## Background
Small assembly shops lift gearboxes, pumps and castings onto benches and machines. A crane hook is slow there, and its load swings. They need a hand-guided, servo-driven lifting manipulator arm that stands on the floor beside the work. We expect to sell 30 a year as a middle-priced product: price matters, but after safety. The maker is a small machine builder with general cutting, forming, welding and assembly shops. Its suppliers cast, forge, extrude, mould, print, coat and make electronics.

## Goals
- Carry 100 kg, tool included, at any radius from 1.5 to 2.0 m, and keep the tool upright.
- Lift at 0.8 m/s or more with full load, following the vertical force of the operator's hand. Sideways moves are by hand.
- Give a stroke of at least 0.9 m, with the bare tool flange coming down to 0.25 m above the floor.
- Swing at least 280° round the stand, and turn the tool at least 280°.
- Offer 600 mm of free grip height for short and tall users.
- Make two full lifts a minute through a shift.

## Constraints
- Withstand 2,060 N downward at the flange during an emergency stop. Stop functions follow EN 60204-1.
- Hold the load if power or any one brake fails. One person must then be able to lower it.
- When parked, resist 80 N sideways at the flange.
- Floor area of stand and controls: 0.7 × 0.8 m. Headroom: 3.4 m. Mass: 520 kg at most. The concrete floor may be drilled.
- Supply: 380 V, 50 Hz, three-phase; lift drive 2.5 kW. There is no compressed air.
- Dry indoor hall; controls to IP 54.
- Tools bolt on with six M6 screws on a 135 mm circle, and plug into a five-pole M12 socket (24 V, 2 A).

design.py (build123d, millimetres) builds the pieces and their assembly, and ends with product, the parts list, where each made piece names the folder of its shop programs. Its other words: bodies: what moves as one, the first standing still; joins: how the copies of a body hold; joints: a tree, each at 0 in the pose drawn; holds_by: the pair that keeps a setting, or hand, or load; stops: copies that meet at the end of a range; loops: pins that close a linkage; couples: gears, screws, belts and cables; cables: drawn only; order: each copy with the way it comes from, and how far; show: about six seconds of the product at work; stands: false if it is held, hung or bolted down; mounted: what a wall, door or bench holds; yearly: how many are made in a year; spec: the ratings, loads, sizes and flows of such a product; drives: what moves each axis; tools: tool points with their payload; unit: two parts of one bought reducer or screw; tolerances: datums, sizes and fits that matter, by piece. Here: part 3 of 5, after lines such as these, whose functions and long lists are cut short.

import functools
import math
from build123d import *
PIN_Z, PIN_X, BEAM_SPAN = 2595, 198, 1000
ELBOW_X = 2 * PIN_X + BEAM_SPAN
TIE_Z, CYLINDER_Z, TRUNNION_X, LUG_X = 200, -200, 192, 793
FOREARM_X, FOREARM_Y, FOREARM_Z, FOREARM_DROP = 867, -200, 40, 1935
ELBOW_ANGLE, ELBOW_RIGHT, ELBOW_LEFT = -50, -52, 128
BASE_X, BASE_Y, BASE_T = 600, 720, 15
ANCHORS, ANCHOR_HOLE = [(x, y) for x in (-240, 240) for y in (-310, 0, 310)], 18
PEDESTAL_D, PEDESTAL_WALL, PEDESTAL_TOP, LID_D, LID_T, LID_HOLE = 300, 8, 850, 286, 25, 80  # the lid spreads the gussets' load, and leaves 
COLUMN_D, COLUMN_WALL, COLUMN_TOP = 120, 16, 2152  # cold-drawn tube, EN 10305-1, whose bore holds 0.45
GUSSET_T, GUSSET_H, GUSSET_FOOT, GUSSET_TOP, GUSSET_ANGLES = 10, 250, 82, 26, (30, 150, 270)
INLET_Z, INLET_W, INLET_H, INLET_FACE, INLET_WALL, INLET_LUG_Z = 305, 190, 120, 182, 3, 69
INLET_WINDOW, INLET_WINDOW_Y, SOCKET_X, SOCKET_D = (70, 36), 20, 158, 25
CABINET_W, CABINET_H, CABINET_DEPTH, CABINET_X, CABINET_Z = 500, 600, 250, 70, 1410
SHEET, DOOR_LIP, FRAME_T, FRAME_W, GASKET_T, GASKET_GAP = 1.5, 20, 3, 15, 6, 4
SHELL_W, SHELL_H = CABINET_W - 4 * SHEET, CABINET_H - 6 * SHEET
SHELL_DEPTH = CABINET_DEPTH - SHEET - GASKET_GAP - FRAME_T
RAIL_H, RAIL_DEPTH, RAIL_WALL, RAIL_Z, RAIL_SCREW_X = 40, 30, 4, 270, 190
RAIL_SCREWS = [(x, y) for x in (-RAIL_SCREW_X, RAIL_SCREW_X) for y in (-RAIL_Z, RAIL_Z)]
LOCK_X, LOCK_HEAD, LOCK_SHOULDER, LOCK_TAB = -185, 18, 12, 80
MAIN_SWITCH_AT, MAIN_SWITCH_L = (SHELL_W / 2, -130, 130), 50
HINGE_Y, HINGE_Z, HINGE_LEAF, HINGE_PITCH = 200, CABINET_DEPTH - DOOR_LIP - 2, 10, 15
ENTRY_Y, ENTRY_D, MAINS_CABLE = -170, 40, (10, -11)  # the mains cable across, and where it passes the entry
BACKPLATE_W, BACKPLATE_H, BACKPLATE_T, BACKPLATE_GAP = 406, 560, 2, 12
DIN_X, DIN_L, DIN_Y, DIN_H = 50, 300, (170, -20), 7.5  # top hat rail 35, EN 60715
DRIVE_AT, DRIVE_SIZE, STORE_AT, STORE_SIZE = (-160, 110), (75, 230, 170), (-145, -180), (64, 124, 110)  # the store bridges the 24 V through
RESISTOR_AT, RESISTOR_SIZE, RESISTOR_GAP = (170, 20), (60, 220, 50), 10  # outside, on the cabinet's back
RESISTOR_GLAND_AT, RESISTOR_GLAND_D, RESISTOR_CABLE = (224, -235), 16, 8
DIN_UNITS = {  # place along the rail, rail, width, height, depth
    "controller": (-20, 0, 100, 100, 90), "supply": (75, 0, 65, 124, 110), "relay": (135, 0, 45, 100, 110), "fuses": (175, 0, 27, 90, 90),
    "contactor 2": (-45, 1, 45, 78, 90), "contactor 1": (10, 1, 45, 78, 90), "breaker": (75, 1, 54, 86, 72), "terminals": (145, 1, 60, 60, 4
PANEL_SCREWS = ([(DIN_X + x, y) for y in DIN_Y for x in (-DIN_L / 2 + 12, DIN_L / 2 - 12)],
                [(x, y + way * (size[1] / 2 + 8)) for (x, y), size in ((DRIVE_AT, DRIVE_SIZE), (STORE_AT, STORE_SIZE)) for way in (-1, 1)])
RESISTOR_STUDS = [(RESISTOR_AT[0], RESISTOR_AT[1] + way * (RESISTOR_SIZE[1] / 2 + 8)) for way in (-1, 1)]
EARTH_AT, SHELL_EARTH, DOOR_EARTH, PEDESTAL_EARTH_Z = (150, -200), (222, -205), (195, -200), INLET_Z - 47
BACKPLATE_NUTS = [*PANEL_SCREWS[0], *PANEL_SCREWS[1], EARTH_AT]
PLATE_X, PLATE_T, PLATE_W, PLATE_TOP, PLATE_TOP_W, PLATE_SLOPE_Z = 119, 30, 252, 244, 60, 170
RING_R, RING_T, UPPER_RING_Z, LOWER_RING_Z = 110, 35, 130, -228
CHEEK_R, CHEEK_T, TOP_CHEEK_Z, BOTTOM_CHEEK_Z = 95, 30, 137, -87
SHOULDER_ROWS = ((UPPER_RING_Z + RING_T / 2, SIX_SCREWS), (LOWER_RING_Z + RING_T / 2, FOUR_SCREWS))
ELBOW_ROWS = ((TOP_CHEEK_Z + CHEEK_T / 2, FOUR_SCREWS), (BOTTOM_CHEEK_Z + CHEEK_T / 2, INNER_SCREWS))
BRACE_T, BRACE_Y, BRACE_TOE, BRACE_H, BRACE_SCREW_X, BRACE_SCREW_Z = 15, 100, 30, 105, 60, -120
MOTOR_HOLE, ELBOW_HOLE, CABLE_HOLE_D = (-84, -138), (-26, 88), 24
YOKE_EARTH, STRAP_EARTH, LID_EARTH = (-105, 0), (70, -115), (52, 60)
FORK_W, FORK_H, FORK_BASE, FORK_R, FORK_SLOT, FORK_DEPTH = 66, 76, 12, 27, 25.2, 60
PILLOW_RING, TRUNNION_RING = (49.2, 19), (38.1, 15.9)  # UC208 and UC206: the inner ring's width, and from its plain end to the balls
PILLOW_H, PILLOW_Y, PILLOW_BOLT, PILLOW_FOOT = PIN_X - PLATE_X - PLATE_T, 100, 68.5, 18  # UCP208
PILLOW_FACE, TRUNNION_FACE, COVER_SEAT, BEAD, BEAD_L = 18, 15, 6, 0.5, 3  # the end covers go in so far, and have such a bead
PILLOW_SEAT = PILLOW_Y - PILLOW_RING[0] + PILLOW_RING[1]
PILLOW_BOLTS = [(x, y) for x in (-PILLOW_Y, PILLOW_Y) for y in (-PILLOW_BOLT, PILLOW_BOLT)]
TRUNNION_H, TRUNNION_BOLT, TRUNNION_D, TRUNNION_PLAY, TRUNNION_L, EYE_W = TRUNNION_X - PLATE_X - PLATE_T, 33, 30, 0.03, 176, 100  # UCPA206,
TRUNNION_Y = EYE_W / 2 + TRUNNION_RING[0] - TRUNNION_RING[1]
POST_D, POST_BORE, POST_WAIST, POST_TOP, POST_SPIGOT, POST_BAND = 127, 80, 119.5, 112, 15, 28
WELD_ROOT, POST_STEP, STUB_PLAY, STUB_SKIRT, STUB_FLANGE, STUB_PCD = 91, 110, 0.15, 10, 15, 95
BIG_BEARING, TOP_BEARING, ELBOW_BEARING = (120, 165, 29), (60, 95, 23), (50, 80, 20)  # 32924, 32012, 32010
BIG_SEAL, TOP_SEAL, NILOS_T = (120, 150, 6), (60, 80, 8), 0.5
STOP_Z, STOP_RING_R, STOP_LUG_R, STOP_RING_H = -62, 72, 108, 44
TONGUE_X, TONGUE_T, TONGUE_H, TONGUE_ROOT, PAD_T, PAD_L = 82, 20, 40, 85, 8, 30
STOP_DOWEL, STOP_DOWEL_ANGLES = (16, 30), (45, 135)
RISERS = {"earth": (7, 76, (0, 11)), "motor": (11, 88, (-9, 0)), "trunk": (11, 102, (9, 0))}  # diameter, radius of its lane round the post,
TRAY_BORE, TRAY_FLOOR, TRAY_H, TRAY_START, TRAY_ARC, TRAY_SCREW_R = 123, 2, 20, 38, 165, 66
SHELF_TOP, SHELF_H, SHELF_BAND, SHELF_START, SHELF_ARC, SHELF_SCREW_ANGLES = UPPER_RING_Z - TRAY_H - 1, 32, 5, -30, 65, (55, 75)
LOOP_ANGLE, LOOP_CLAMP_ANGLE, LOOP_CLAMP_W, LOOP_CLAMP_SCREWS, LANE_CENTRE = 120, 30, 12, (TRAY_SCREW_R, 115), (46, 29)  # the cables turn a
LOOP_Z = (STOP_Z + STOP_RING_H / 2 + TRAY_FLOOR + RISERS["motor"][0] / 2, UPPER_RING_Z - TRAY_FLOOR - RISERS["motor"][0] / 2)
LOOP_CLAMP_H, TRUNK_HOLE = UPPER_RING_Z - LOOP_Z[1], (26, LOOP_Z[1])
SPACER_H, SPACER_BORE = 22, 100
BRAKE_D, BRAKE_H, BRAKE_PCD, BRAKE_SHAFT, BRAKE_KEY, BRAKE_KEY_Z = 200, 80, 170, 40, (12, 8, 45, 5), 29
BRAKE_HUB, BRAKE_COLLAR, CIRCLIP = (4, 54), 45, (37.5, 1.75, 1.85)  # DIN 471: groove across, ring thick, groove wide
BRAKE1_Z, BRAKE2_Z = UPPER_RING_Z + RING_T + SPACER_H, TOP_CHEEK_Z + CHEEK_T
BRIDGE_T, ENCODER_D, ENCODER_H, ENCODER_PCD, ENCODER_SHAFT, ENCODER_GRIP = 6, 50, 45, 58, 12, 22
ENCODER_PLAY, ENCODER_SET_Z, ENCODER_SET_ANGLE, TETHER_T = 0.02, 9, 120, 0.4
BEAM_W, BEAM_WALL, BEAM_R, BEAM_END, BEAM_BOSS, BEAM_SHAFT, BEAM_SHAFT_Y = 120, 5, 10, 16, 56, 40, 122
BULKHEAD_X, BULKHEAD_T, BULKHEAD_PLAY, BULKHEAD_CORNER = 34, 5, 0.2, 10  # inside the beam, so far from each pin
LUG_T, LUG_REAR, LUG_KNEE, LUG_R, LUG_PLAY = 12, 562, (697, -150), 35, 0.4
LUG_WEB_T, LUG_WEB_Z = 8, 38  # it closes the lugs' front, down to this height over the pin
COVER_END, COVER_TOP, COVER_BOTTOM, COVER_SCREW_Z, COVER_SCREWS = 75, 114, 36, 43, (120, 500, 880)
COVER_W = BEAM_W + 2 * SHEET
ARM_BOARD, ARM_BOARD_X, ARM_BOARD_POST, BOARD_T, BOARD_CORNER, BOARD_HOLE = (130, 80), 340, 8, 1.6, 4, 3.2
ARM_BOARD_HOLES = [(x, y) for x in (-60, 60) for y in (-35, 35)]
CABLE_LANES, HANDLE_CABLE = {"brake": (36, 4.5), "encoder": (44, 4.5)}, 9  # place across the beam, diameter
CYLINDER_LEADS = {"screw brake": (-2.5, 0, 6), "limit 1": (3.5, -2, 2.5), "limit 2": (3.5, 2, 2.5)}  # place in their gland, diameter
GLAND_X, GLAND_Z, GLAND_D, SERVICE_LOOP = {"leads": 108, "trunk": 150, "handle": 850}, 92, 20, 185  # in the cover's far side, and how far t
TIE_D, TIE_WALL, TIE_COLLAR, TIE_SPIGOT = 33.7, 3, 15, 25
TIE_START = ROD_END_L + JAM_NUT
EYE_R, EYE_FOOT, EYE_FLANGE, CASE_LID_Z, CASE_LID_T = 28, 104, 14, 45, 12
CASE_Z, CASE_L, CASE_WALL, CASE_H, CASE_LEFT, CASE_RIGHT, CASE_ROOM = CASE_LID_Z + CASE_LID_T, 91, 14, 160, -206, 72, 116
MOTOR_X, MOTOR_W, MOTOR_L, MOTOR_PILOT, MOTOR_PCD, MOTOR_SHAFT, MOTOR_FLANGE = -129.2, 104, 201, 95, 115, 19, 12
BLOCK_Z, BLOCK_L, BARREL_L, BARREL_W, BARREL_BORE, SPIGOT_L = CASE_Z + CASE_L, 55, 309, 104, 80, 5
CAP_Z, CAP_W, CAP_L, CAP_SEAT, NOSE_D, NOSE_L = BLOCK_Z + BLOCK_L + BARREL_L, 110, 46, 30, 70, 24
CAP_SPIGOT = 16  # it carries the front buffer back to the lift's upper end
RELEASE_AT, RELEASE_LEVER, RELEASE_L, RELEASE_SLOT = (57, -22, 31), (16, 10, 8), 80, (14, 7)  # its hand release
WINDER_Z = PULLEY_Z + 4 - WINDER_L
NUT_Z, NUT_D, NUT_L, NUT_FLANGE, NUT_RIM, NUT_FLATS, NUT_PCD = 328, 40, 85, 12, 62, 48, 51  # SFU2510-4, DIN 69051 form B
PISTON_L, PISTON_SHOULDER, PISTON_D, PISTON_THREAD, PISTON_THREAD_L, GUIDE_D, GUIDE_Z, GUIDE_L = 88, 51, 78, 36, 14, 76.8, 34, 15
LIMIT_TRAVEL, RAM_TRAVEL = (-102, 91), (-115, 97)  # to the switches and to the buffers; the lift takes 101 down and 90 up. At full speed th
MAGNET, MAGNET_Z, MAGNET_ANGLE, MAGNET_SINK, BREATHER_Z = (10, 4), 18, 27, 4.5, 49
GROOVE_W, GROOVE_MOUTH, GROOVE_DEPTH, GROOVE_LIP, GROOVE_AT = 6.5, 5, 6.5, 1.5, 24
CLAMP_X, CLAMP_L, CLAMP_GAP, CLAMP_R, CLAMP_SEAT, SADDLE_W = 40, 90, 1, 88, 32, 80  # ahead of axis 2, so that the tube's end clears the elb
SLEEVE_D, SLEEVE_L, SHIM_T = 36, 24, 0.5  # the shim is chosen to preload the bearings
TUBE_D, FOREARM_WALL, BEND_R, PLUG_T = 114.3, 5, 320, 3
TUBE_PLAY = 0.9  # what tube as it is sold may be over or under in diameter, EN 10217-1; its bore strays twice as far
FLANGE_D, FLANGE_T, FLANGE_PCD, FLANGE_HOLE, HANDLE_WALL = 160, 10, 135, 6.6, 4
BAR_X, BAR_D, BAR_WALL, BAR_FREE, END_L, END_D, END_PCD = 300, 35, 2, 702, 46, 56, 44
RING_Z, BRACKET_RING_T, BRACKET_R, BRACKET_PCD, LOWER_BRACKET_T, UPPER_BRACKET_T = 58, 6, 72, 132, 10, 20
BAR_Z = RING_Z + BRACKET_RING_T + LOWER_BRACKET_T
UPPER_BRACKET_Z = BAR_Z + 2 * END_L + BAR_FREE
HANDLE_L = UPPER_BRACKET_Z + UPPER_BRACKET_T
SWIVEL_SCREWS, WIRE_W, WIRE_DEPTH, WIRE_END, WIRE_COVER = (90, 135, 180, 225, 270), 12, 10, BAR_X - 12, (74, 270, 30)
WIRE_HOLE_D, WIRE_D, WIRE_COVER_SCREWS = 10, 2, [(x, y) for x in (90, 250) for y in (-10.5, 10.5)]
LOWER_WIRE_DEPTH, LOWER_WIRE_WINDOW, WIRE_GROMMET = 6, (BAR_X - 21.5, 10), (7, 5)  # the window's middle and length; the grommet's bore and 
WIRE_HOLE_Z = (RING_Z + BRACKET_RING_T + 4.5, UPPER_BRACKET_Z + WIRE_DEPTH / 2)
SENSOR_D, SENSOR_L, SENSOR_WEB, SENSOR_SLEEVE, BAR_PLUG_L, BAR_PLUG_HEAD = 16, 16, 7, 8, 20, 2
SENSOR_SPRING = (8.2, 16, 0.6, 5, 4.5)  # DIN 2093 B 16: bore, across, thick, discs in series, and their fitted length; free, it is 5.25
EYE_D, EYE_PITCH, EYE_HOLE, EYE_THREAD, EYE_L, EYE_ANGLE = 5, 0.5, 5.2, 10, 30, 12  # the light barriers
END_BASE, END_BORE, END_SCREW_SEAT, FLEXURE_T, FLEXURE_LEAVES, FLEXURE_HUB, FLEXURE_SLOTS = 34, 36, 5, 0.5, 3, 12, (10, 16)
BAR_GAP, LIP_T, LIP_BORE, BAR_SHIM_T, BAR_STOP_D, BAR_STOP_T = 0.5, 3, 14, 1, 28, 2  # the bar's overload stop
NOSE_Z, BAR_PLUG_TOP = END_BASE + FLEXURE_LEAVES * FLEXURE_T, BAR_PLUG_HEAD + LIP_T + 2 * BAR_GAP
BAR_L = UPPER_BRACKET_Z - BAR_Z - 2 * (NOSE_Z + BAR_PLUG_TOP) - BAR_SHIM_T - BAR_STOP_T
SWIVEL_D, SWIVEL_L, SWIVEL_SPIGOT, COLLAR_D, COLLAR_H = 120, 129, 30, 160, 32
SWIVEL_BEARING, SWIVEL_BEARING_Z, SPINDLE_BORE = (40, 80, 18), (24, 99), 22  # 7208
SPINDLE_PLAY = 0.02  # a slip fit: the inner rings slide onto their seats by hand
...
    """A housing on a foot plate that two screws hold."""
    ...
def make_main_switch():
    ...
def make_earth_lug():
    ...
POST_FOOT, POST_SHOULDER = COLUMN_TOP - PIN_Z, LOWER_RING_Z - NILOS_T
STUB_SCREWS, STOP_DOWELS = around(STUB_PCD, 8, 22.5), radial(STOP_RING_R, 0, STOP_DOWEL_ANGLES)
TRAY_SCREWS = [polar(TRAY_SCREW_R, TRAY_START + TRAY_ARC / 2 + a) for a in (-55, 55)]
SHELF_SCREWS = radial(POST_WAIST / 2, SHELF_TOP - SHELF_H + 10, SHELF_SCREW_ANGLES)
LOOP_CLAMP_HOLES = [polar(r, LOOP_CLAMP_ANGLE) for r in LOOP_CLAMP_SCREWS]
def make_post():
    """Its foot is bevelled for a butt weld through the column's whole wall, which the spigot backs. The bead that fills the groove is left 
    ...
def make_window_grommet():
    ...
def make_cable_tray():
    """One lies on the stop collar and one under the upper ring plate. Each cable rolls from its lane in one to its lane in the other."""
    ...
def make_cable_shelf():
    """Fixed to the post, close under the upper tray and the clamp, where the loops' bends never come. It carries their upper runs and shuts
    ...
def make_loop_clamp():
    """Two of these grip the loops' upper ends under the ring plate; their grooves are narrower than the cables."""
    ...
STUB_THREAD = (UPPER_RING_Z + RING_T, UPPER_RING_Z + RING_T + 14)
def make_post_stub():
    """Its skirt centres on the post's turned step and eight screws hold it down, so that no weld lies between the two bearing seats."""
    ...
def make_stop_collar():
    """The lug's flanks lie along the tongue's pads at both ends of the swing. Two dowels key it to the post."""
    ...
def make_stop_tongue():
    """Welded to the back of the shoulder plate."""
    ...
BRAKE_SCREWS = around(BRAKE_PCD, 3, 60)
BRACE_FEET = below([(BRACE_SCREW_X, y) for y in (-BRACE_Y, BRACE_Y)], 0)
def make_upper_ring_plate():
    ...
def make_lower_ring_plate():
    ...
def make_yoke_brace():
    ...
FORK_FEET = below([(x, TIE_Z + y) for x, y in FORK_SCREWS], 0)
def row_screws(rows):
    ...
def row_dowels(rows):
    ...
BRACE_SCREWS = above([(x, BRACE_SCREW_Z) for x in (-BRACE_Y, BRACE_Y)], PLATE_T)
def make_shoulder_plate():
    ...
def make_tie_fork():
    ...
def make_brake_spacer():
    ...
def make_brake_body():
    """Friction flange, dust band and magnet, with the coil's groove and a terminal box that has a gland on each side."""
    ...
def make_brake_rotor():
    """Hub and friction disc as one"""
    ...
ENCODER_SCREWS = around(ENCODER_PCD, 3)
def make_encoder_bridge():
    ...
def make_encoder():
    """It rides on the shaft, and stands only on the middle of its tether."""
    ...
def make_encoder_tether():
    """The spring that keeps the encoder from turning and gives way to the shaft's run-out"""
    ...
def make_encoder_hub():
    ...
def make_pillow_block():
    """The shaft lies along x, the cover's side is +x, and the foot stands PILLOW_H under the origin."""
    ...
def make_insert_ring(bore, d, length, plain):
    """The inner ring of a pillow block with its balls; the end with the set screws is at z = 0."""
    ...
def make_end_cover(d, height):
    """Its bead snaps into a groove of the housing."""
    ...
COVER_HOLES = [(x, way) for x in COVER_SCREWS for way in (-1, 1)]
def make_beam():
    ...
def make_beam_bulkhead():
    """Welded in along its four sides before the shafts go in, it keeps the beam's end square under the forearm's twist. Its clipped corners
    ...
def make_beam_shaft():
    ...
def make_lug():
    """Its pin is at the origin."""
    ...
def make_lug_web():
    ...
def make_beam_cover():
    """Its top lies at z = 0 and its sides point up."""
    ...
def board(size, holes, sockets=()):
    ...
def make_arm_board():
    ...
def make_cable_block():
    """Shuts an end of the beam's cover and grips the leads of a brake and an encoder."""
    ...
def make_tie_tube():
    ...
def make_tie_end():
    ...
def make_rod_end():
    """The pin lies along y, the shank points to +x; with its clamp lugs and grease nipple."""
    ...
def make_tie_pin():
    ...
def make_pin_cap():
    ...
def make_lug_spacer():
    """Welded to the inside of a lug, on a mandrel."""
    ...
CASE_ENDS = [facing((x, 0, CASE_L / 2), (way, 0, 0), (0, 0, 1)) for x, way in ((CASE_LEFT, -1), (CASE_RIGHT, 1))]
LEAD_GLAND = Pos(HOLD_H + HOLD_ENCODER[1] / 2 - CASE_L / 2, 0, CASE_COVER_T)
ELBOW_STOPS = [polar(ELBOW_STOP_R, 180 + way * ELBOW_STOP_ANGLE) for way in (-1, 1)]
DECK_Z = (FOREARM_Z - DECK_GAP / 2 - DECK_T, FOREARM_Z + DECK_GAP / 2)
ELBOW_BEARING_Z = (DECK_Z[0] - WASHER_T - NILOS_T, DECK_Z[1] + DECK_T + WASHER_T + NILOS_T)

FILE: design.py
def make_tube_plug():
    """Its three thin ribs are drawn 0.2 into the tube's wall."""
    rib, skirt, wall = TUBE_D - 2 * FOREARM_WALL + 0.4, TUBE_D - 2 * FOREARM_WALL - 4, 1.5
    ribs = [corner for z in (7, 12, 17) for corner in ((skirt, z), (rib, z), (rib, z + 0.4), (skirt, z + 1.2))]
    with BuildPart() as part:
        revolve(half((0, 0), (TUBE_D - 1, 0, 1), (TUBE_D - 1, PLUG_T), (skirt, PLUG_T), *ribs, (skirt, 20), (skirt - 2 * wall, 20), (skirt - 2 * wall, wall), (0, wall)), Axis.Z)
    return part.part


# ================================================================ Axis 3 and handle
SPINDLE_THREAD = (SWIVEL_BEARING_Z[0] - 21, SWIVEL_BEARING_Z[0])


def make_spindle():
    """z counts from the swivel housing's shoulder."""
    d, (low, high), shoulder, spigot = SWIVEL_BEARING[0], SPINDLE_THREAD, SWIVEL_BEARING_Z[1] + SWIVEL_BEARING[2], TUBE_D - 2 * FOREARM_WALL - 2 * TUBE_PLAY
    journal = d - SPINDLE_PLAY
    with BuildPart() as part:
        revolve(half((SPINDLE_BORE, low, 1), (d, low, 1.2), (d, high), (d - 2.4, high), (d - 2.4, high + 3), (journal, high + 3), (journal, shoulder), (52, shoulder, 0.5), (52, SWIVEL_L + 1),
                     (TUBE_D, SWIVEL_L + 1, 1), (TUBE_D, SPINDLE_TOP, 3), (spigot, SPINDLE_TOP), (spigot, SPINDLE_TOP + 12, 1), (SPINDLE_BORE, SPINDLE_TOP + 12, 2)), Axis.Z)
    return part.part


SWIVEL_SCREW_Z = -UPPER_BRACKET_T / 2
WIRE_HOLES = [radial(TUBE_D / 2, z, [0])[0] for z in WIRE_HOLE_Z]
SWIVEL_COVER_SEAT = facing((SHEET - SWIVEL_D / 2, 0, SWIVEL_COVER_Z), (-1, 0, 0), (0, 0, 1))


def make_swivel_housing():
    """The notch in its spigot opens downward, so that the handle slides on with its sensors' leads laid."""
    d, (low, high), spigot = SWIVEL_BEARING[1] - PRESS, SWIVEL_BEARING_Z, TUBE_SEAT[0] - 0.2
    low += SWIVEL_BEARING[2]
    with BuildPart() as part:
        revolve(half((GRIP_D, -SWIVEL_SPIGOT, 1), (spigot, -SWIVEL_SPIGOT, 1), (spigot, 0), (SWIVEL_D, 0, 0.5), (SWIVEL_D, SWIVEL_L - 44), (SWIVEL_D + 12, SWIVEL_L - 42), (COLLAR_D, SWIVEL_L - 20),
                     (COLLAR_D, SWIVEL_L, 1), (d, SWIVEL_L, 1), (d, high), (70, high), (70, low), (d, low), (d, 0, 0.5), (GRIP_D, 0)), Axis.Z)
        with BuildSketch(Plane.XY.offset(SWIVEL_L)):
            SlotArc(CenterArc((0, 0), SWIVEL_STOP_R, -SWIVEL_BUFFER_ANGLE, 2 * SWIVEL_BUFFER_ANGLE, mode=Mode.PRIVATE), SWIVEL_GROOVE)
        extrude(amount=-SWIVEL_STOP_DEPTH, mode=CUT)
        drill(radial(spigot / 2, SWIVEL_SCREW_Z, SWIVEL_SCREWS), 6, 20)
        with Locations((SWIVEL_D / 2, 0, -SWIVEL_SPIGOT)):
            Box(SWIVEL_D, WIRE_W, NOTCH_DEPTH, align=UP, mode=CUT)
        with Locations(SWIVEL_COVER_SEAT):
            Box(SWIVEL_COVER[0] + 2, SWIVEL_D, SHEET + 1, align=UP, mode=CUT)
        drill([SWIVEL_COVER_SEAT], SIGHT_HOLE, SWIVEL_D / 2)
        tap([SWIVEL_COVER_SEAT * place for place in above(SWIVEL_COVER_SCREWS, 0)], 3, 5)
    return part.part


def make_swivel_cover():
    with BuildPart() as part:
        with BuildSketch():
            RectangleRounded(*SWIVEL_COVER, 4)
            with Locations(*SWIVEL_COVER_SCREWS):
                Circle(CLEAR[3] / 2, mode=CUT)
        extrude(amount=SHEET)
    return part.part


def make_cord_grip():
    """Holds the handle cable above the notch, so that the swivel twists its length in the forearm and not its plug."""
    return sleeve(HANDLE_CABLE, GRIP_D + SQUEEZE, GRIP_T)


COLLAR_SETS = (60, 180, 300)


def make_collar():
    """It sits on the spindle's turned rim, and is wider over the weld and the tube."""
    wide = TUBE_D + 3 * TUBE_PLAY
    with BuildPart() as part:
        revolve(half((TUBE_D + 0.2, 0, 0.5), (COLLAR_D, 0, 0.5), (COLLAR_D, 6), (COLLAR_D - 10, 18), (COLLAR_D - 20, 27), (COLLAR_D - 34, COLLAR_H), (wide, COLLAR_H, 0.5), (wide, 12), (TUBE_D + 0.2, 11)), Axis.Z)
        drill(radial(COLLAR_D / 2, 6, COLLAR_SETS), 6, 30)
        fit(below([(SWIVEL_STOP_R, 0)], 0), SWIVEL_STOP_D, 14, 0.3)
    return part.part


PANEL_PLANE = Plane(origin=(PANEL_X, 0, 0), x_dir=(0, 1, 0), z_dir=(1, 0, 0))
TOOL_SOCKET = radial(TUBE_SEAT[1] / 2, TOOL_SOCKET_Z, [TOOL_SOCKET_ANGLE])[0]


def make_handle_tube():
    """Its foot is turned for the flange and the bracket ring, which stops at the step. Its top is bored for the swivel housing and turned for the upper bracket."""
    bore, inside, outside, foot = TUBE_D - 2 * HANDLE_WALL, HANDLE_L - SWIVEL_SPIGOT - 1, HANDLE_L - UPPER_BRACKET_T - 1, RING_Z + BRACKET_RING_T
    with BuildPart() as part:
        revolve(half((bore, 0), (TUBE_SEAT[1], 0, 0.4), (TUBE_SEAT[1], foot), (TUBE_D, foot + 0.5), (TUBE_D, outside - 1), (TUBE_SEAT[1], outside), (TUBE_SEAT[1], HANDLE_L, 0.4),
                     (TUBE_SEAT[0], HANDLE_L, 0.4), (TUBE_SEAT[0], inside), (bore, inside - 1)), Axis.Z)
        drill([TOOL_SOCKET], TOOL_SOCKET_D + 0.5, 2 * HANDLE_WALL)
        with BuildSketch(Plane.YZ):
            with Locations((0, PANEL_Z)):
                RectangleRounded(*PANEL_WINDOW, 6)
        extrude(amount=TUBE_D, mode=CUT)
        drill([Pos(0, 0, PANEL_Z) * PANEL_PLANE.location * hole for hole in above(PANEL_HOLES, 0)], 4, 25)
        drill(radial(TUBE_D / 2, HANDLE_L + SWIVEL_SCREW_Z, SWIVEL_SCREWS), CLEAR[6], 10)
        drill(WIRE_HOLES, WIRE_HOLE_D, 10)
    return part.part


def make_tool_socket():
    """M12, five poles, IEC 61076-2-101."""
    with BuildPart() as part:
        with BuildSketch():
            RegularPolygon(10, 6, major_radius=False)
        extrude(amount=4)
        revolve(half((0, -12), (TOOL_SOCKET_D, -12, 0.5), (TOOL_SOCKET_D, 14, 0.5), (12, 14), (12, 5), (8, 5), (8, 13), (0, 13)), Axis.Z)
    return part.part


FLANGE_HOLES, BRACKET_SCREWS, END_SCREWS = around(FLANGE_PCD, 6), around(BRACKET_PCD, 8, 22.5), around(END_PCD, 3)
EYES = [polar(END_PCD / 2, 180 + way * EYE_ANGLE) for way in (-1, 1)]  # a receiver and an emitter in each black end


def make_tool_flange():
    with BuildPart() as part:
        add(sleeve(TUBE_SEAT[1] + 0.4, FLANGE_D, FLANGE_T))
        drill(above(FLANGE_HOLES, FLANGE_T), FLANGE_HOLE, FLANGE_T)
    return part.part


def make_bracket_ring():
    with BuildPart() as part:
        add(sleeve(TUBE_SEAT[1] + 0.4, 2 * BRACKET_R, BRACKET_RING_T))
        drill(above(BRACKET_SCREWS, BRACKET_RING_T), CLEAR[4], BRACKET_RING_T)
    return part.part

def bracket(thickness, bore):
    angle = math.degrees(math.acos((BRACKET_R - END_D / 2) / BAR_X))
    x, y = polar(END_D / 2, angle)
    with BuildPart() as part:
        with BuildSketch():
            add(lobe(BRACKET_R, (BAR_X + x, -y), (BAR_X + x, y)))
            with Locations((BAR_X, 0)):
                Circle(END_D / 2)
            Circle(bore / 2, mode=CUT)
        extrude(amount=thickness)
    return part.part


BAR_SCREWS = [(BAR_X + x, y) for x, y in END_SCREWS]


def make_lower_bracket():
    """It slides down the coated tube. The lower sensors' leads drop through its window into the groove underneath."""
    x, length = LOWER_WIRE_WINDOW
    with BuildPart() as part:
        add(bracket(LOWER_BRACKET_T, TUBE_D + 2))
        extrude(outline((40, -WIRE_W / 2), (x, -WIRE_W / 2), (x, WIRE_W / 2), (40, WIRE_W / 2)), LOWER_WIRE_DEPTH, mode=CUT)
        with BuildSketch(), Locations((x, 0)):
            RectangleRounded(length, WIRE_W, 3.5)
        extrude(amount=LOWER_BRACKET_T, mode=CUT)
        drill(below(BRACKET_SCREWS, 0), CLEAR[4], LOWER_BRACKET_T)
        counterbore(below(BAR_SCREWS, 0), 4, LOWER_BRACKET_T, LOWER_BRACKET_T - END_SCREW_SEAT)
        tap(below(WIRE_COVER_SCREWS, 0), 3, 5)
    return part.part


def make_upper_bracket():
    with BuildPart() as part:
        add(bracket(UPPER_BRACKET_T, TUBE_SEAT[1] + 0.8))
        extrude(outline((40, -WIRE_W / 2), (WIRE_END, -WIRE_W / 2, 5), (WIRE_END, WIRE_W / 2, 5), (40, WIRE_W / 2)), WIRE_DEPTH, mode=CUT)
        counterbore(above(BAR_SCREWS, UPPER_BRACKET_T), 4, UPPER_BRACKET_T, UPPER_BRACKET_T - END_SCREW_SEAT)
        drill([Pos(BAR_X, 0, UPPER_BRACKET_T)], SENSOR_SPRING[1] + 2, UPPER_BRACKET_T - SENSOR_WEB)
        drill([Pos(BAR_X, 0, SENSOR_WEB)], SENSOR_SLEEVE + 0.5, SENSOR_WEB)
        countersink(radial(BRACKET_R, UPPER_BRACKET_T / 2, SWIVEL_SCREWS), 6, 20)
        tap(below(WIRE_COVER_SCREWS, 0), 3, 5)
    return part.part


def groove_cover(end):
    with BuildPart() as part:
        with BuildSketch():
            with Locations(((WIRE_COVER[0] + end) / 2, 0)):
                RectangleRounded(end - WIRE_COVER[0], WIRE_COVER[2], 4)
            with Locations(*WIRE_COVER_SCREWS):
                Circle(CLEAR[3] / 2, mode=CUT)
        extrude(amount=SHEET)
    return part.part


def make_wire_cover():
    return groove_cover(WIRE_COVER[1])


def make_lower_wire_cover():
    return groove_cover(WIRE_END)


def make_bar_end():
    with BuildPart() as part:
        revolve(half((END_BORE, 0, 0.5), (END_D, 0, 0.5), (END_D, 12), (END_D - 4, 18), (END_D - 4, END_BASE, 0.3), (END_BORE, END_BASE, 0.3)), Axis.Z)
        drill(below(END_SCREWS, 0), CLEAR[4], END_BASE)
        drill(below(EYES, 0), EYE_HOLE, END_BASE)
    return part.part


def make_bar_flexure():
    """Three at each end carry the bar's side load, up to 2 kN, and its twist to the bracket, and leave a steady two thirds of the vertical force to the sensor."""
    with BuildPart() as part:
        add(spring_disc(END_D - 4, CLEAR[6], FLEXURE_SLOTS, FLEXURE_T))
        drill(below(END_SCREWS, 0), CLEAR[4], FLEXURE_T)
        drill(below(EYES, 0), EYE_HOLE, FLEXURE_T)
    return part.part


def nose(*lip):
    """Clamps the flexures' rims and carries a receiver and an emitter. The bar runs clear of it."""
    top = END_L - NOSE_Z
    with BuildPart() as part:
        revolve(half((END_BORE, 0, 0.3), (END_D - 4, 0, 0.3), (END_D - 4, top, 0.3), (END_BORE, top, 0.3), *lip), Axis.Z)
        drill(below(END_SCREWS, 0), 4, END_L)
        drill(below(EYES, 0), EYE_D, END_L)
    return part.part


def make_bar_nose():
    return nose()


def make_sensor_nose():
    """Its lip lies between the stop washer and the plug's head, and takes the bar's load up or down once the sensor bears 250 N."""
    low = BAR_SHIM_T + BAR_STOP_T + BAR_GAP
    return nose((END_BORE, low + LIP_T), (LIP_BORE, low + LIP_T), (LIP_BORE, low), (END_BORE, low))


def make_stop_washer():
    return sleeve(CLEAR[6], BAR_STOP_D, BAR_STOP_T)


def make_handle_bar():
    return sleeve(BAR_D - 2 * BAR_WALL, BAR_D, BAR_L)


def make_bar_plug():
    """Its neck takes the middle of the flexures."""
    d, head = BAR_D - 2 * BAR_WALL - 0.2, BAR_PLUG_HEAD
    with BuildPart() as part:
        revolve(half((0, -BAR_PLUG_L), (d, -BAR_PLUG_L, 1), (d, 0), (BAR_D - 1, 0), (BAR_D - 1, head, 0.5), (FLEXURE_HUB, head), (FLEXURE_HUB, BAR_PLUG_TOP), (0, BAR_PLUG_TOP)), Axis.Z)
        tap([Pos(0, 0, BAR_PLUG_TOP)], 6, 8)
    return part.part


def make_sensor_spring():
    """Two such packs, each under 220 N, grip the bracket between them and hang the sensor at 490 N/mm. The discs are drawn as one solid"""
    bore, d, thickness, count, fitted = SENSOR_SPRING
    pitch = fitted / count
    cone = pitch - thickness
    outside = [corner for k in range(0, count, 2) for corner in ((bore + 1, k * pitch), (d, k * pitch + cone), (d, min((k + 2) * pitch - cone, fitted)))]
    with BuildPart() as part:
        revolve(half(*outside, *[(bore + d - across, fitted - z) for across, z in outside]), Axis.Z)
    return part.part


def make_force_sensor():
    with BuildPart() as part:
        revolve(half((0, 5), (4, 5), (4, 0), (SENSOR_D, 0, 0.5), (SENSOR_D, SENSOR_L, 0.5), (6, SENSOR_L), (6, SENSOR_L - 8), (0, SENSOR_L - 8)), Axis.Z)
    return part.part


LINK_L, LINK_STUD = END_BASE - SENSOR_L - SENSOR_SPRING[4], 12


def make_sensor_link():
    """Its thin waist passes push and pull to the sensor, but no side load or moment."""
    top = LINK_L
    with BuildPart() as part:
        with BuildSketch():
            RegularPolygon(5, 6, major_radius=False)
        extrude(amount=3)
        revolve(half((0, -LINK_STUD), (6, -LINK_STUD, 0.5), (6, 3), (1.8, 3), (1.8, top - 2), (8, top - 2), (8, top), (4, top), (4, top + 4, 0.4), (0, top + 4)), Axis.Z)
    return part.part


def make_hand_sensor():
    """Receiver and emitter have the same case. Their beams run 4.5 from the bar, where the fingers wrap round it."""
    with BuildPart() as part:
        add(make_hex_bolt(EYE_D, EYE_THREAD, 6, 1.5))
        Cylinder(2.1, EYE_L, align=DOWN)
    return part.part


def make_bezel():
    """x runs across, y up, and z = 0 is its face."""
    with BuildPart() as part:
        with BuildSketch():
            SlotOverall(*BEZEL, rotation=90)
        extrude(amount=-30)
        chamfer(part.edges().group_by(Axis.Z)[-1], 2)
        with Locations((0, 0, -PANEL_X)):
            Cylinder(TUBE_D / 2, 2 * BEZEL[0], rotation=(90, 0, 0), mode=CUT)
        with BuildSketch():
            SlotOverall(PANEL[0] + 0.6, PANEL[1] + 0.6, rotation=90)
        extrude(amount=-PANEL_T, mode=CUT)
        with BuildSketch():
            RectangleRounded(40, 92, 8)
        extrude(amount=-30, mode=CUT)
        with Locations(*above(HANDLE_BOARD_HOLES, -PANEL_T)):
            Cylinder(4, PANEL_X - PANEL_T - HANDLE_BOARD_X - BOARD_T, align=DOWN)
        drill(below(HANDLE_BOARD_HOLES, HANDLE_BOARD_X + BOARD_T - PANEL_X), 2.3, 10)
        drill(above(PANEL_HOLES, 0), CLEAR[4], 20)
    return part.part


BUTTONS = [(0, BUTTON_Z), (0, -BUTTON_Z)]


def make_panel_face():
    with BuildPart() as part:
        with BuildSketch():
            SlotOverall(*PANEL, rotation=90)
            with Locations(*BUTTONS):
                Circle(BUTTON_HOLE / 2, mode=CUT)
            with Locations(*PANEL_HOLES):
                Circle(CLEAR[4] / 2, mode=CUT)
        extrude(amount=PANEL_T)
    return part.part


def make_button_body():
    with BuildPart() as part:
        revolve(half((0, -30), (20, -30), (20, -16), (22, -16), (22, 0), (28, 0), (28, 11, 1), (23, 11), (23, 6), (0, 6)), Axis.Z)
    return part.part


def make_button_cap():
    with BuildPart() as part:
        revolve(half((0, 6), (23, 6), (23, 18, 2), (0, 18)), Axis.Z)
    return part.part


def make_handle_board():
    return board(HANDLE_BOARD, HANDLE_BOARD_HOLES)


# ================================================================ Weight hanger
def make_hanger_disc():
    with BuildPart() as part:
        Cylinder(DISC_D / 2, DISC_T, align=UP)
        drill([Pos(0, 0, DISC_T)], CLEAR[12], DISC_T)
        countersink(below(FLANGE_HOLES, 0), 6, DISC_T)
    return part.part


def make_hanger_rod():
    with BuildPart() as part:
        Cylinder(HANGER_D / 2, HANGER_L, align=UP)
        tap([Pos(0, 0, HANGER_L), Rot(180, 0, 0)], 12, 24)
    return part.part


SPIDER_SET = radial(SPIDER_HUB / 2, SPIDER_H / 2, [135])


def make_spider_hub():
    with BuildPart() as part:
        add(sleeve(HANGER_D + 0.5, SPIDER_HUB, SPIDER_H, 1))
        drill(SPIDER_SET, 8, SPIDER_HUB / 2)
    return part.part


def make_spider_rib():
    length = SPIDER_R - SPIDER_HUB / 2
    with BuildPart() as part:
        extrude(outline((0, 0), (length, 0), (length, 10), (14, SPIDER_H - 2), (0, SPIDER_H - 2)), SPIDER_RIB)
    return part.part


def make_weight():
    """Its boss nests in the weight above, and the hanger's disc in the lowest: none slides off unless it is lifted."""
    slot, rim, floor, boss = HANGER_D / 2 + 1, WEIGHT_D - 2 * WEIGHT_RIM, WEIGHT_T - WEIGHT_DISH, WEIGHT_T + WEIGHT_NEST
    with BuildPart() as part:
        revolve(half((2 * slot, WEIGHT_NEST), (DISC_D + 1, WEIGHT_NEST), (DISC_D + 2, 0), (WEIGHT_D, 0, 3), (WEIGHT_D, WEIGHT_T, 3), (rim, WEIGHT_T), (rim - 12, floor),
                     (DISC_D + 10, floor), (DISC_D, WEIGHT_T), (DISC_D - 1, boss), (2 * slot, boss)), Axis.Z)
        mouth = [(0, slot), (170, slot, 80), (WEIGHT_D / 2, 85)]
        extrude(outline(*mouth, *[(x, -y, *r) for x, y, *r in reversed(mouth)]), boss, mode=CUT)
    return part.part


# ================================================================ Places
X, Y, Z, NX, NY, NZ = (1, 0, 0), (0, 1, 0), (0, 0, 1), (-1, 0, 0), (0, -1, 0), (0, 0, -1)
FLIP, TURN = Rot(180, 0, 0), Rot(0, 0, 180)
INLET = Pos(0, 0, INLET_Z)
SOCKET = INLET * facing((SOCKET_X, INLET_W / 2, 0), Y)
CABINET = facing((CABINET_X, 0, CABINET_Z), X, Y)
BACKPLATE = CABINET * Pos(0, 0, SHEET + BACKPLATE_GAP + BACKPLATE_T)
DIN = {name: BACKPLATE * Pos(x, DIN_Y[rail], DIN_H) for name, (x, rail, *_) in DIN_UNITS.items()}
EARTHS = [BACKPLATE * facing((*EARTH_AT, 0), Z, Y), CABINET * facing((*SHELL_EARTH, SHEET + 1), Z, Y), CABINET * facing((*DOOR_EARTH, CABINET_DEPTH - SHEET - 1), NZ, Y),
          facing((PEDESTAL_D / 2, 0, PEDESTAL_EARTH_Z), X, Z)]
RESISTOR_FEET, RESISTOR_GLAND = [CABINET * place for place in below(RESISTOR_STUDS, 0)], CABINET * Pos(*RESISTOR_GLAND_AT) * FLIP
HINGES = [CABINET * Pos(CABINET_W / 2 + 8, y, HINGE_Z) for y in (-HINGE_Y, HINGE_Y)]
SHOULDER = Pos(0, 0, PIN_Z)
BEAM = SHOULDER * Pos(PIN_X, 0, 0)
ELBOW = SHOULDER * Pos(ELBOW_X, 0, 0)
ELBOW_YOKE = ELBOW * TURN
PLATES = [yoke * facing((PLATE_X, 0, 0), X, Y) for yoke in (SHOULDER, ELBOW_YOKE)]
TRAYS = [SHOULDER * Pos(0, 0, STOP_Z + STOP_RING_H / 2), SHOULDER * Pos(0, 0, UPPER_RING_Z) * Rot(0, 0, 2 * TRAY_START + TRAY_ARC) * FLIP]
COLLAR_DOWELS = [SHOULDER * Pos(0, 0, STOP_Z) * place for place in STOP_DOWELS]
GLANDS = {name: BEAM * facing((x, COVER_W / 2, GLAND_Z), Y, X) for name, x in GLAND_X.items()}
BRAKES = [SHOULDER * Pos(0, 0, BRAKE1_Z), ELBOW_YOKE * Pos(0, 0, BRAKE2_Z)]
ENCODERS = [brake * Pos(0, 0, BRAKE_H + BRIDGE_T) for brake in BRAKES]
ENCODER_HUBS = [place * Rot(0, 0, ENCODER_SET_ANGLE) for place in ENCODERS]
PILLOWS = [plate * Pos(0, 0, PLATE_T + PILLOW_H) * Rot(0, 0, a) * Pos(PILLOW_Y, 0, 0) for plate in PLATES for a in (0, 180)]
TRUNNIONS = [PLATES[0] * Pos(0, CYLINDER_Z, PLATE_T + TRUNNION_H) * Rot(0, 0, a) * Pos(TRUNNION_Y, 0, 0) for a in (0, 180)]
OUTWARD = Rot(0, 90, 0)
TIE_ENDS = [BEAM * Pos(0, 0, TIE_Z), BEAM * Pos(BEAM_SPAN, 0, TIE_Z) * TURN]
LUG_PIN = BEAM * Pos(LUG_X, 0, CYLINDER_Z)
ROD_ENDS = [*TIE_ENDS, LUG_PIN * TURN * FLIP]
PINS = [(BEAM * facing(at, NY), width) for at, width in (((0, 0, TIE_Z), FORK_W), ((BEAM_SPAN, 0, TIE_Z), FORK_W), ((LUG_X, 0, CYLINDER_Z), BEAM_W))]
CYLINDER = SHOULDER * facing((TRUNNION_X, 0, CYLINDER_Z), X, Y)
CASE, MOTOR = CYLINDER * Pos(0, 0, CASE_Z), CYLINDER * Pos(MOTOR_X, 0, BLOCK_Z)
FRONT_CAP, PISTON = CYLINDER * Pos(0, 0, CAP_Z), CYLINDER * Pos(0, 0, NUT_Z + NUT_FLANGE)
LIMITS = [PISTON * Pos(BARREL_W / 2 - GROOVE_LIP, GROOVE_AT, MAGNET_Z + travel) for travel in LIMIT_TRAVEL]
BUFFER_Z = (BLOCK_Z + BLOCK_L + SPIGOT_L, NUT_Z + NUT_FLANGE + RAM_TRAVEL[0], NUT_Z + NUT_FLANGE + PISTON_SHOULDER + RAM_TRAVEL[1], CAP_Z - CAP_SPIGOT)
RELEASE, WINDER = CASE * facing(RELEASE_AT, X, Y), CYLINDER * Pos(MOTOR_X, 0, WINDER_Z)
BRAKE_GLAND = CASE * CASE_ENDS[1] * LEAD_GLAND
EARTHS += [PLATES[0] * facing((*YOKE_EARTH, 0), NZ, Y), PLATES[0] * facing((*STRAP_EARTH, PLATE_T), Z, X), CYLINDER * facing((*LID_EARTH, CASE_LID_Z), NZ, X)]
FOREARM = ELBOW * Rot(0, 0, ELBOW_ANGLE)
BRAKE_SHAFTS = [BRAKES[0], FOREARM * Pos(0, 0, BRAKE2_Z)]
DECKS = [FOREARM * Pos(0, 0, z) for z in DECK_Z]
CLAMP = FOREARM * facing((CLAMP_X, FOREARM_Y, FOREARM_Z), X, Y)
ELBOW_BEARINGS = [ELBOW * Pos(0, 0, ELBOW_BEARING_Z[0]) * FLIP, ELBOW * Pos(0, 0, ELBOW_BEARING_Z[1])]
GROMMETS = [PLATES[0] * Pos(*TRUNK_HOLE), PLATES[0] * Pos(*MOTOR_HOLE), PLATES[1] * Pos(*ELBOW_HOLE), CLAMP * facing((SADDLE_W - PLATE_T, 0, CLAMP_L / 2), X)]
HANDLE = FOREARM * Pos(FOREARM_X, FOREARM_Y, FOREARM_Z - FOREARM_DROP)
SWIVEL, COLLAR, UPPER_BRACKET = (HANDLE * Pos(0, 0, z) for z in (HANDLE_L, COLLAR_Z, UPPER_BRACKET_Z))
SWIVEL_BEARINGS = [SWIVEL * Pos(0, 0, SWIVEL_BEARING_Z[0]), SWIVEL * Pos(0, 0, SWIVEL_BEARING_Z[1] + SWIVEL_BEARING[2]) * FLIP]
BAR_ENDS = [HANDLE * Pos(BAR_X, 0, BAR_Z), UPPER_BRACKET * Pos(BAR_X, 0, 0) * FLIP]
BAR = BAR_ENDS[0] * Pos(0, 0, NOSE_Z + BAR_PLUG_TOP)
SENSOR = UPPER_BRACKET * Pos(BAR_X, 0, -SENSOR_SPRING[4])
SENSOR_TOP = SENSOR * Pos(0, 0, SENSOR_WEB + 2 * SENSOR_SPRING[4])
LOWER_BRACKET = HANDLE * Pos(0, 0, RING_Z + BRACKET_RING_T)
SOCKET_NUT = HANDLE * TOOL_SOCKET * Pos(0, 0, math.sqrt((TUBE_D / 2 - HANDLE_WALL) ** 2 - (TOOL_NUT / 2) ** 2) - TUBE_SEAT[1] / 2) * FLIP
FACE = HANDLE * Pos(0, 0, PANEL_Z) * PANEL_PLANE.location
SPIDER = HANDLE * Pos(0, 0, SPIDER_Z) * Rot(0, 0, SPIDER_ANGLE)

if __name__ == "__main__":
    gusset, rail, roof, anchor, din_rail, weight = make_gusset(), make_cabinet_rail(), make_cabinet_roof(), make_anchor(), make_din_rail(), make_weight()
    brace, fork, bridge, encoder, brake, rotor = make_yoke_brace(), make_tie_fork(), make_encoder_bridge(), make_encoder(), make_brake_body(), make_brake_rotor()
    shaft, lug, tie_end, tie_pin, pin_cap, lug_spacer = make_beam_shaft(), make_lug(), make_tie_end(), make_tie_pin(), make_pin_cap(), make_lug_spacer()
    flexure, bar_end, disc, rib, bolt = make_bar_flexure(), make_bar_end(), make_hanger_disc(), make_spider_rib(), make_hex_bolt(14, 45, 21, 8.8)
    stop_sleeve, stops = sleeve(16.2, SLEEVE_D, SLEEVE_L, 0.5), [ELBOW_YOKE * place for place in below(ELBOW_STOPS, TOP_CHEEK_Z)]
    assembly = Compound(children=[
        Pos(0, 0, 0) * make_base_plate(),  # Base plate-1
        *[place * anchor for place in above(ANCHORS, BASE_T)],  # Anchor
        Pos(0, 0, BASE_T) * make_pedestal(),  # Pedestal-1
        Pos(0, 0, PEDESTAL_TOP - LID_T) * make_pedestal_lid(),  # Pedestal lid-1
        Pos(0, 0, PEDESTAL_TOP) * make_column(),  # Column-1
        *[Rot(0, 0, a) * facing((COLUMN_D / 2, GUSSET_T / 2, PEDESTAL_TOP), NY, X) * gusset for a in GUSSET_ANGLES],  # Gusset
        INLET * make_inlet_box(),  # Inlet box-1
        *[INLET * place * Pos(0, 0, 10) * make_button_screw(5, 16) for place in INLET_LUGS],  # Inlet screw
        SOCKET * make_inlet_socket(),  # Mains inlet-1
        SOCKET * Pos(0, 0, -INLET_WALL - 4) * make_hex_nut(SOCKET_D, 30, 4),  # Inlet nut-1
        *[CABINET * Pos(0, y, 0) * FLIP * rail for y in (-RAIL_Z, RAIL_Z)],  # Cabinet rail
        CABINET * make_cabinet_shell(),  # Cabinet shell-1
        *[CABINET * facing((0, y, 0), NY, X) * roof for y in (-SHELL_H / 2, SHELL_H / 2 + SHEET)],  # Cabinet roof
        CABINET * Pos(0, 0, SHELL_DEPTH) * make_door_frame(),  # Door frame-1
        CABINET * Pos(0, 0, CABINET_DEPTH - SHEET - GASKET_T) * make_door_gasket(),  # Door gasket-1
        CABINET * Pos(0, 0, CABINET_DEPTH) * FLIP * make_door(),  # Door-1
        CABINET * Pos(LOCK_X, 0, CABINET_DEPTH) * make_door_lock(),  # Door lock-1
        *[place * make_hinge_leaf(-1) for place in HINGES],  # Shell leaf
        *[place * make_hinge_leaf(1) for place in HINGES],  # Door leaf
        *[CABINET * place * make_clinch_stud(3, 12) for place in hinge_holes(SHELL_W - 2 * SHEET, HINGE_Z - HINGE_LEAF)],  # Shell stud
        *[CABINET * place * make_clinch_stud(3, 8) for place in hinge_holes(CABINET_W - 2 * SHEET, HINGE_Z + HINGE_LEAF)],  # Door stud
        *[CABINET * place * make_hex_nut(3, 5.5, 2.4) for way in (-1, 1) for place in hinge_holes(CABINET_W + 8, HINGE_Z + way * HINGE_LEAF)],  # Hinge nut
        CABINET * Pos(LOCK_X, 0, SHELL_DEPTH) * FLIP * make_clinch_nut(6),  # Lock nut-1
        BACKPLATE * Pos(0, 0, -BACKPLATE_T) * make_backplate(),  # Backplate-1
        *[CABINET * place * sleeve(CLEAR[6], 15, BACKPLATE_GAP) for place in above(RAIL_SCREWS, SHEET)],  # Backplate spacer
        *[BACKPLATE * place * make_cap_screw(6, 25) for place in above(RAIL_SCREWS, 0)],  # Cabinet screw
        *[CABINET * place * make_hex_nut(6, 10, 5.2) for place in below(RAIL_SCREWS, -RAIL_WALL)],  # Cabinet nut
        *[BACKPLATE * place * make_clinch_nut(4) for place in below(BACKPLATE_NUTS, -BACKPLATE_T)],  # Backplate nut
        BACKPLATE * Pos(0, ENTRY_Y, 0) * make_conduit(),  # Cable nipple-1
        *[BACKPLATE * Pos(DIN_X, y, 0) * din_rail for y in DIN_Y],  # Top hat rail
        BACKPLATE * Pos(*DRIVE_AT) * make_panel_unit(DRIVE_SIZE),  # Servo drive-1
        BACKPLATE * Pos(*STORE_AT) * make_panel_unit(STORE_SIZE),  # Buffer module-1
        CABINET * Pos(*RESISTOR_AT, -RESISTOR_GAP) * FLIP * make_panel_unit(RESISTOR_SIZE),  # Braking resistor-1
        *[place * Pos(0, 0, -SHEET) * make_clinch_stud(4, 20) for place in RESISTOR_FEET],  # Resistor stud
        *[place * sleeve(CLEAR[4], 10, RESISTOR_GAP) for place in RESISTOR_FEET],  # Resistor spacer
        *[place * Pos(0, 0, RESISTOR_GAP + 2) * make_hex_nut(4, 7, 3.2) for place in RESISTOR_FEET],  # Resistor nut
        RESISTOR_GLAND * make_gland(RESISTOR_GLAND_D, (0, 0, RESISTOR_CABLE)),  # Resistor gland-1
        RESISTOR_GLAND * Pos(0, 0, -SHEET) * FLIP * make_hex_nut(RESISTOR_GLAND_D, 19, 3),  # Resistor gland nut-1
        *[place * Pos(0, 0, 1) * make_earth_lug() for place in EARTHS],  # Earth lug
        *[place * sleeve(4.3, 8, 1) for place in EARTHS],  # Earth washer
        *[place * Pos(0, 0, -1) * make_weld_stud() for place in EARTHS[1:3]],  # Earth stud
        *[place * Pos(0, 0, 2) * make_hex_nut(4, 7, 3.2) for place in EARTHS[1:3]],  # Earth nut
        *[place * Pos(0, 0, 2) * make_cap_screw(4, 8) for place in EARTHS[3:]],  # Earth screw
        *[BACKPLATE * place * make_cap_screw(4, 8) for place in above(PANEL_SCREWS[0], 1) + above([*PANEL_SCREWS[1], EARTH_AT], 2)],  # Backplate screw
        CABINET * facing(MAIN_SWITCH_AT, X, Y) * make_main_switch(),  # Main switch-1
        CABINET * facing(MAIN_SWITCH_AT, X, Y) * sleeve(22, 48, 6, 1),  # Main switch ring-1
        DIN["controller"] * make_din_unit("controller"),  # Controller-1
        DIN["supply"] * make_din_unit("supply"),  # Power supply-1
        DIN["relay"] * make_din_unit("relay"),  # Safety relay-1
        DIN["fuses"] * make_din_unit("fuses"),  # Branch breaker-1
        *[DIN[name] * make_din_unit(name) for name in ("contactor 1", "contactor 2")],  # Contactor
        DIN["breaker"] * make_din_unit("breaker"),  # Main breaker-1
        DIN["terminals"] * make_din_unit("terminals"),  # Terminal strip-1

        SHOULDER * make_post(),  # Post-1
        SHOULDER * make_post_stub(),  # Post stub-1
        *[SHOULDER * place * make_flat_screw(8, 30) for place in above(STUB_SCREWS, POST_TOP + STUB_FLANGE - 0.05)],  # Stub screw
        SHOULDER * make_window_grommet(),  # Window grommet-1
        *[place * sleeve(RISERS["motor"][0], CABLE_HOLE_D + SQUEEZE, PLATE_T, 1) for place in GROMMETS[:2]],  # Grommet
        *[place * sleeve(HANDLE_CABLE, CABLE_HOLE_D + SQUEEZE, PLATE_T, 1) for place in GROMMETS[2:]],  # Handle grommet

        SHOULDER * Pos(0, 0, POST_SHOULDER) * sleeve(BIG_BEARING[0], BIG_BEARING[1] - 3, NILOS_T),  # Post grease ring-1
        SHOULDER * Pos(0, 0, LOWER_RING_Z) * make_inner_ring(BIG_BEARING, 6),  # Lower cone-1
        SHOULDER * Pos(0, 0, LOWER_RING_Z) * make_outer_ring(BIG_BEARING, 6),  # Lower cup-1
        SHOULDER * Pos(0, 0, LOWER_RING_Z + BIG_BEARING[2]) * make_lip_seal(BIG_SEAL),  # Lower seal-1
        SHOULDER * Pos(0, 0, STOP_Z) * make_stop_collar(),  # Stop collar-1
        *[place * Pos(0, 0, -STOP_DOWEL[1]) * make_dowel(*STOP_DOWEL) for place in COLLAR_DOWELS],  # Collar dowel
        *[place * make_cable_tray() for place in TRAYS],  # Cable tray
        *[tray * place * make_cap_screw(4, 8) for tray in TRAYS for place in above(TRAY_SCREWS, TRAY_FLOOR)],  # Tray screw
        SHOULDER * make_cable_shelf(),  # Cable shelf-1
        *[SHOULDER * place * Pos(0, 0, SHELF_BAND) * make_button_screw(5, 12) for place in SHELF_SCREWS],  # Shelf screw
        *[SHOULDER * Rot(0, 0, LOOP_CLAMP_ANGLE) * Pos(0, 0, LOOP_Z[1]) * side * make_loop_clamp() for side in (Pos(), FLIP)],  # Loop clamp
        *[SHOULDER * place * make_cap_screw(4, 20) for place in below(LOOP_CLAMP_HOLES, LOOP_Z[1] - LOOP_CLAMP_H)],  # Loop clamp screw
        SHOULDER * Pos(0, 0, UPPER_RING_Z + TOP_SEAL[2]) * FLIP * make_lip_seal(TOP_SEAL),  # Upper seal-1
        SHOULDER * Pos(0, 0, STUB_THREAD[0]) * FLIP * make_inner_ring(TOP_BEARING, 6),  # Upper cone-1
        SHOULDER * Pos(0, 0, STUB_THREAD[0]) * FLIP * make_outer_ring(TOP_BEARING, 6),  # Upper cup-1
        SHOULDER * Pos(0, 0, STUB_THREAD[0]) * make_lock_nut(60, 80, 11),  # Post nut-1
        SHOULDER * Pos(0, 0, LOWER_RING_Z) * make_lower_ring_plate(),  # Lower ring plate-1
        SHOULDER * Pos(0, 0, UPPER_RING_Z) * make_upper_ring_plate(),  # Upper ring plate-1
        PLATES[0] * make_shoulder_plate(),  # Shoulder plate-1
        SHOULDER * facing((0, TONGUE_T / 2, STOP_Z), NY, X) * make_stop_tongue(),  # Stop tongue-1
        *[SHOULDER * Pos(TONGUE_X + PAD_L / 2, way * (TONGUE_T + PAD_T) / 2, STOP_Z) * Box(PAD_L, PAD_T, TONGUE_H) for way in (-1, 1)],  # Stop pad
        *[SHOULDER * facing((PLATE_X, y + BRACE_T / 2, LOWER_RING_Z + RING_T), NY, X) * brace for y in (-BRACE_Y, BRACE_Y)],  # Yoke brace
        *[SHOULDER * Pos(0, 0, LOWER_RING_Z + 0.05) * place * make_flat_screw(8, 50) for place in BRACE_FEET],  # Brace foot screw
        *[PLATES[0] * place * make_cap_screw(8, 35) for place in sunk(BRACE_SCREWS, 8)],  # Brace screw
        *[plate * place * make_cap_screw(10, 40) for plate, rows in zip(PLATES, (SHOULDER_ROWS, ELBOW_ROWS)) for place in sunk(row_screws(rows), 10)],  # Yoke screw
        *[plate * place * Pos(0, 0, -PLATE_T - 18) * make_dowel(8, 40) for plate, rows in zip(PLATES, (SHOULDER_ROWS, ELBOW_ROWS)) for place in row_dowels(rows)],  # Yoke dowel
        *[place * stop_sleeve for place in stops],  # Stop sleeve
        *[place * Pos(0, 0, SLEEVE_L) * make_cap_screw(16, 50) for place in stops],  # Stop screw
        *[plate * Pos(0, TIE_Z, PLATE_T + PILLOW_H) * fork for plate in PLATES],  # Tie fork
        *[plate * place * make_cap_screw(10, 35) for plate in PLATES for place in sunk(FORK_FEET, 10)],  # Fork screw
        BRAKES[0] * Pos(0, 0, -SPACER_H) * make_brake_spacer(),  # Brake spacer-1
        *[place * brake for place in BRAKES],  # Brake magnet
        *[place * Pos(0, 0, 24) * sleeve(64, 156, 13.7) for place in BRAKES],  # Brake armature
        *[place * Pos(0, 0, 40) * sleeve(92, 140, 28) for place in BRAKES],  # Brake coil
        *[place * rotor for place in BRAKE_SHAFTS],  # Brake rotor
        *[place * Pos(0, 0, BRAKE_HUB[1]) * make_circlip() for place in BRAKE_SHAFTS],  # Brake circlip
        *[place * Pos(BRAKE_SHAFT / 2 - BRAKE_KEY[3], 0, BRAKE_KEY_Z) * make_key(BRAKE_KEY) for place in BRAKE_SHAFTS],  # Brake key
        *[place * Pos(0, 0, BRAKE_H) * bridge for place in BRAKES],  # Encoder bridge
        *[ENCODERS[0] * place * make_cap_screw(8, 120) for place in above(BRAKE_SCREWS, 0)],  # Shoulder brake screw
        *[ENCODERS[1] * place * make_cap_screw(8, 100) for place in above(BRAKE_SCREWS, 0)],  # Elbow brake screw
        *[place * encoder for place in ENCODERS],  # Encoder
        *[place * make_encoder_tether() for place in ENCODERS],  # Encoder tether
        *[place * make_encoder_hub() for place in ENCODER_HUBS],  # Encoder hub
        *[place * radial((ENCODER_SHAFT - ENCODER_PLAY) / 2 + 3, ENCODER_SET_Z, [0])[0] * make_set_screw(3, 3) for place in ENCODER_HUBS],  # Encoder set screw
        *[top * place * make_cap_screw(3, 5) for top in ENCODERS for place in above(ENCODER_SCREWS, TETHER_T)],  # Encoder screw

        *[place * make_pillow_block() for place in PILLOWS],  # Pillow block
        *[place * OUTWARD * Pos(0, 0, PILLOW_SEAT - PILLOW_Y) * make_insert_ring(BEAM_SHAFT, 60, *PILLOW_RING) for place in PILLOWS],  # Pillow ring
        *[place * OUTWARD * Pos(0, 0, PILLOW_FACE - COVER_SEAT) * make_end_cover(80, 27) for place in PILLOWS],  # Pillow cover
        *[plate * place * sleeve(15, 28, 2.5) for plate in PLATES for place in above(PILLOW_BOLTS, PLATE_T + PILLOW_FOOT)],  # Pillow washer
        *[plate * place * bolt for plate in PLATES for place in above(PILLOW_BOLTS, PLATE_T + PILLOW_FOOT + 2.5)],  # Pillow bolt
        BEAM * make_beam(),  # Beam-1
        *[BEAM * facing((x, 0, 0), X, Y) * make_beam_bulkhead() for x in (BULKHEAD_X, BEAM_SPAN - BULKHEAD_X - BULKHEAD_T)],  # Beam bulkhead
        *[BEAM * facing((x, 0, 0), Y) * shaft for x in (0, BEAM_SPAN)],  # Beam shaft
        *[LUG_PIN * facing((0, y, 0), NY, X) * lug for y in (LUG_T - BEAM_W / 2, BEAM_W / 2)],  # Lug
        LUG_PIN * facing((LUG_R - LUG_WEB_T, 0, LUG_WEB_Z), X, Y) * make_lug_web(),  # Lug web-1
        BEAM * Pos(BEAM_SPAN / 2, 0, COVER_TOP) * FLIP * make_beam_cover(),  # Beam cover-1
        *[BEAM * facing((x, way * COVER_W / 2, COVER_SCREW_Z), (0, way, 0)) * make_button_screw(4, 8) for x, way in COVER_HOLES],  # Beam cover screw
        BEAM * Pos(ARM_BOARD_X, 0, BEAM_W / 2 + ARM_BOARD_POST) * make_arm_board(),  # Arm board-1
        *[BEAM * Pos(ARM_BOARD_X, 0, 0) * place * sleeve(3.2, 6, ARM_BOARD_POST) for place in above(ARM_BOARD_HOLES, BEAM_W / 2)],  # Board spacer
        *[BEAM * Pos(ARM_BOARD_X, 0, 0) * place * make_cap_screw(3, 16) for place in above(ARM_BOARD_HOLES, BEAM_W / 2 + ARM_BOARD_POST + BOARD_T)],  # Arm board screw
        *[BEAM * Pos(x, 0, 0) * make_cable_block() for x in (COVER_END + 10, BEAM_SPAN - COVER_END - 10)],  # Cable block
        GLANDS["leads"] * make_gland(GLAND_D, *CYLINDER_LEADS.values()),  # Lead gland-1
        GLANDS["trunk"] * make_gland(GLAND_D, (0, 0, RISERS["trunk"][0])),  # Trunk gland-1
        GLANDS["handle"] * make_gland(GLAND_D, (0, 0, HANDLE_CABLE)),  # Handle gland-1
        *[place * Pos(0, 0, -SHEET) * FLIP * make_hex_nut(GLAND_D, 24, 4) for place in GLANDS.values()],  # Gland nut
        TIE_ENDS[0] * facing((TIE_START + TIE_COLLAR, 0, 0), X, NZ) * make_tie_tube(),  # Tie tube-1
        *[place * facing((TIE_START, 0, 0), NX) * tie_end for place in TIE_ENDS],  # Tie end
        *[place * make_rod_end() for place in ROD_ENDS],  # Rod end
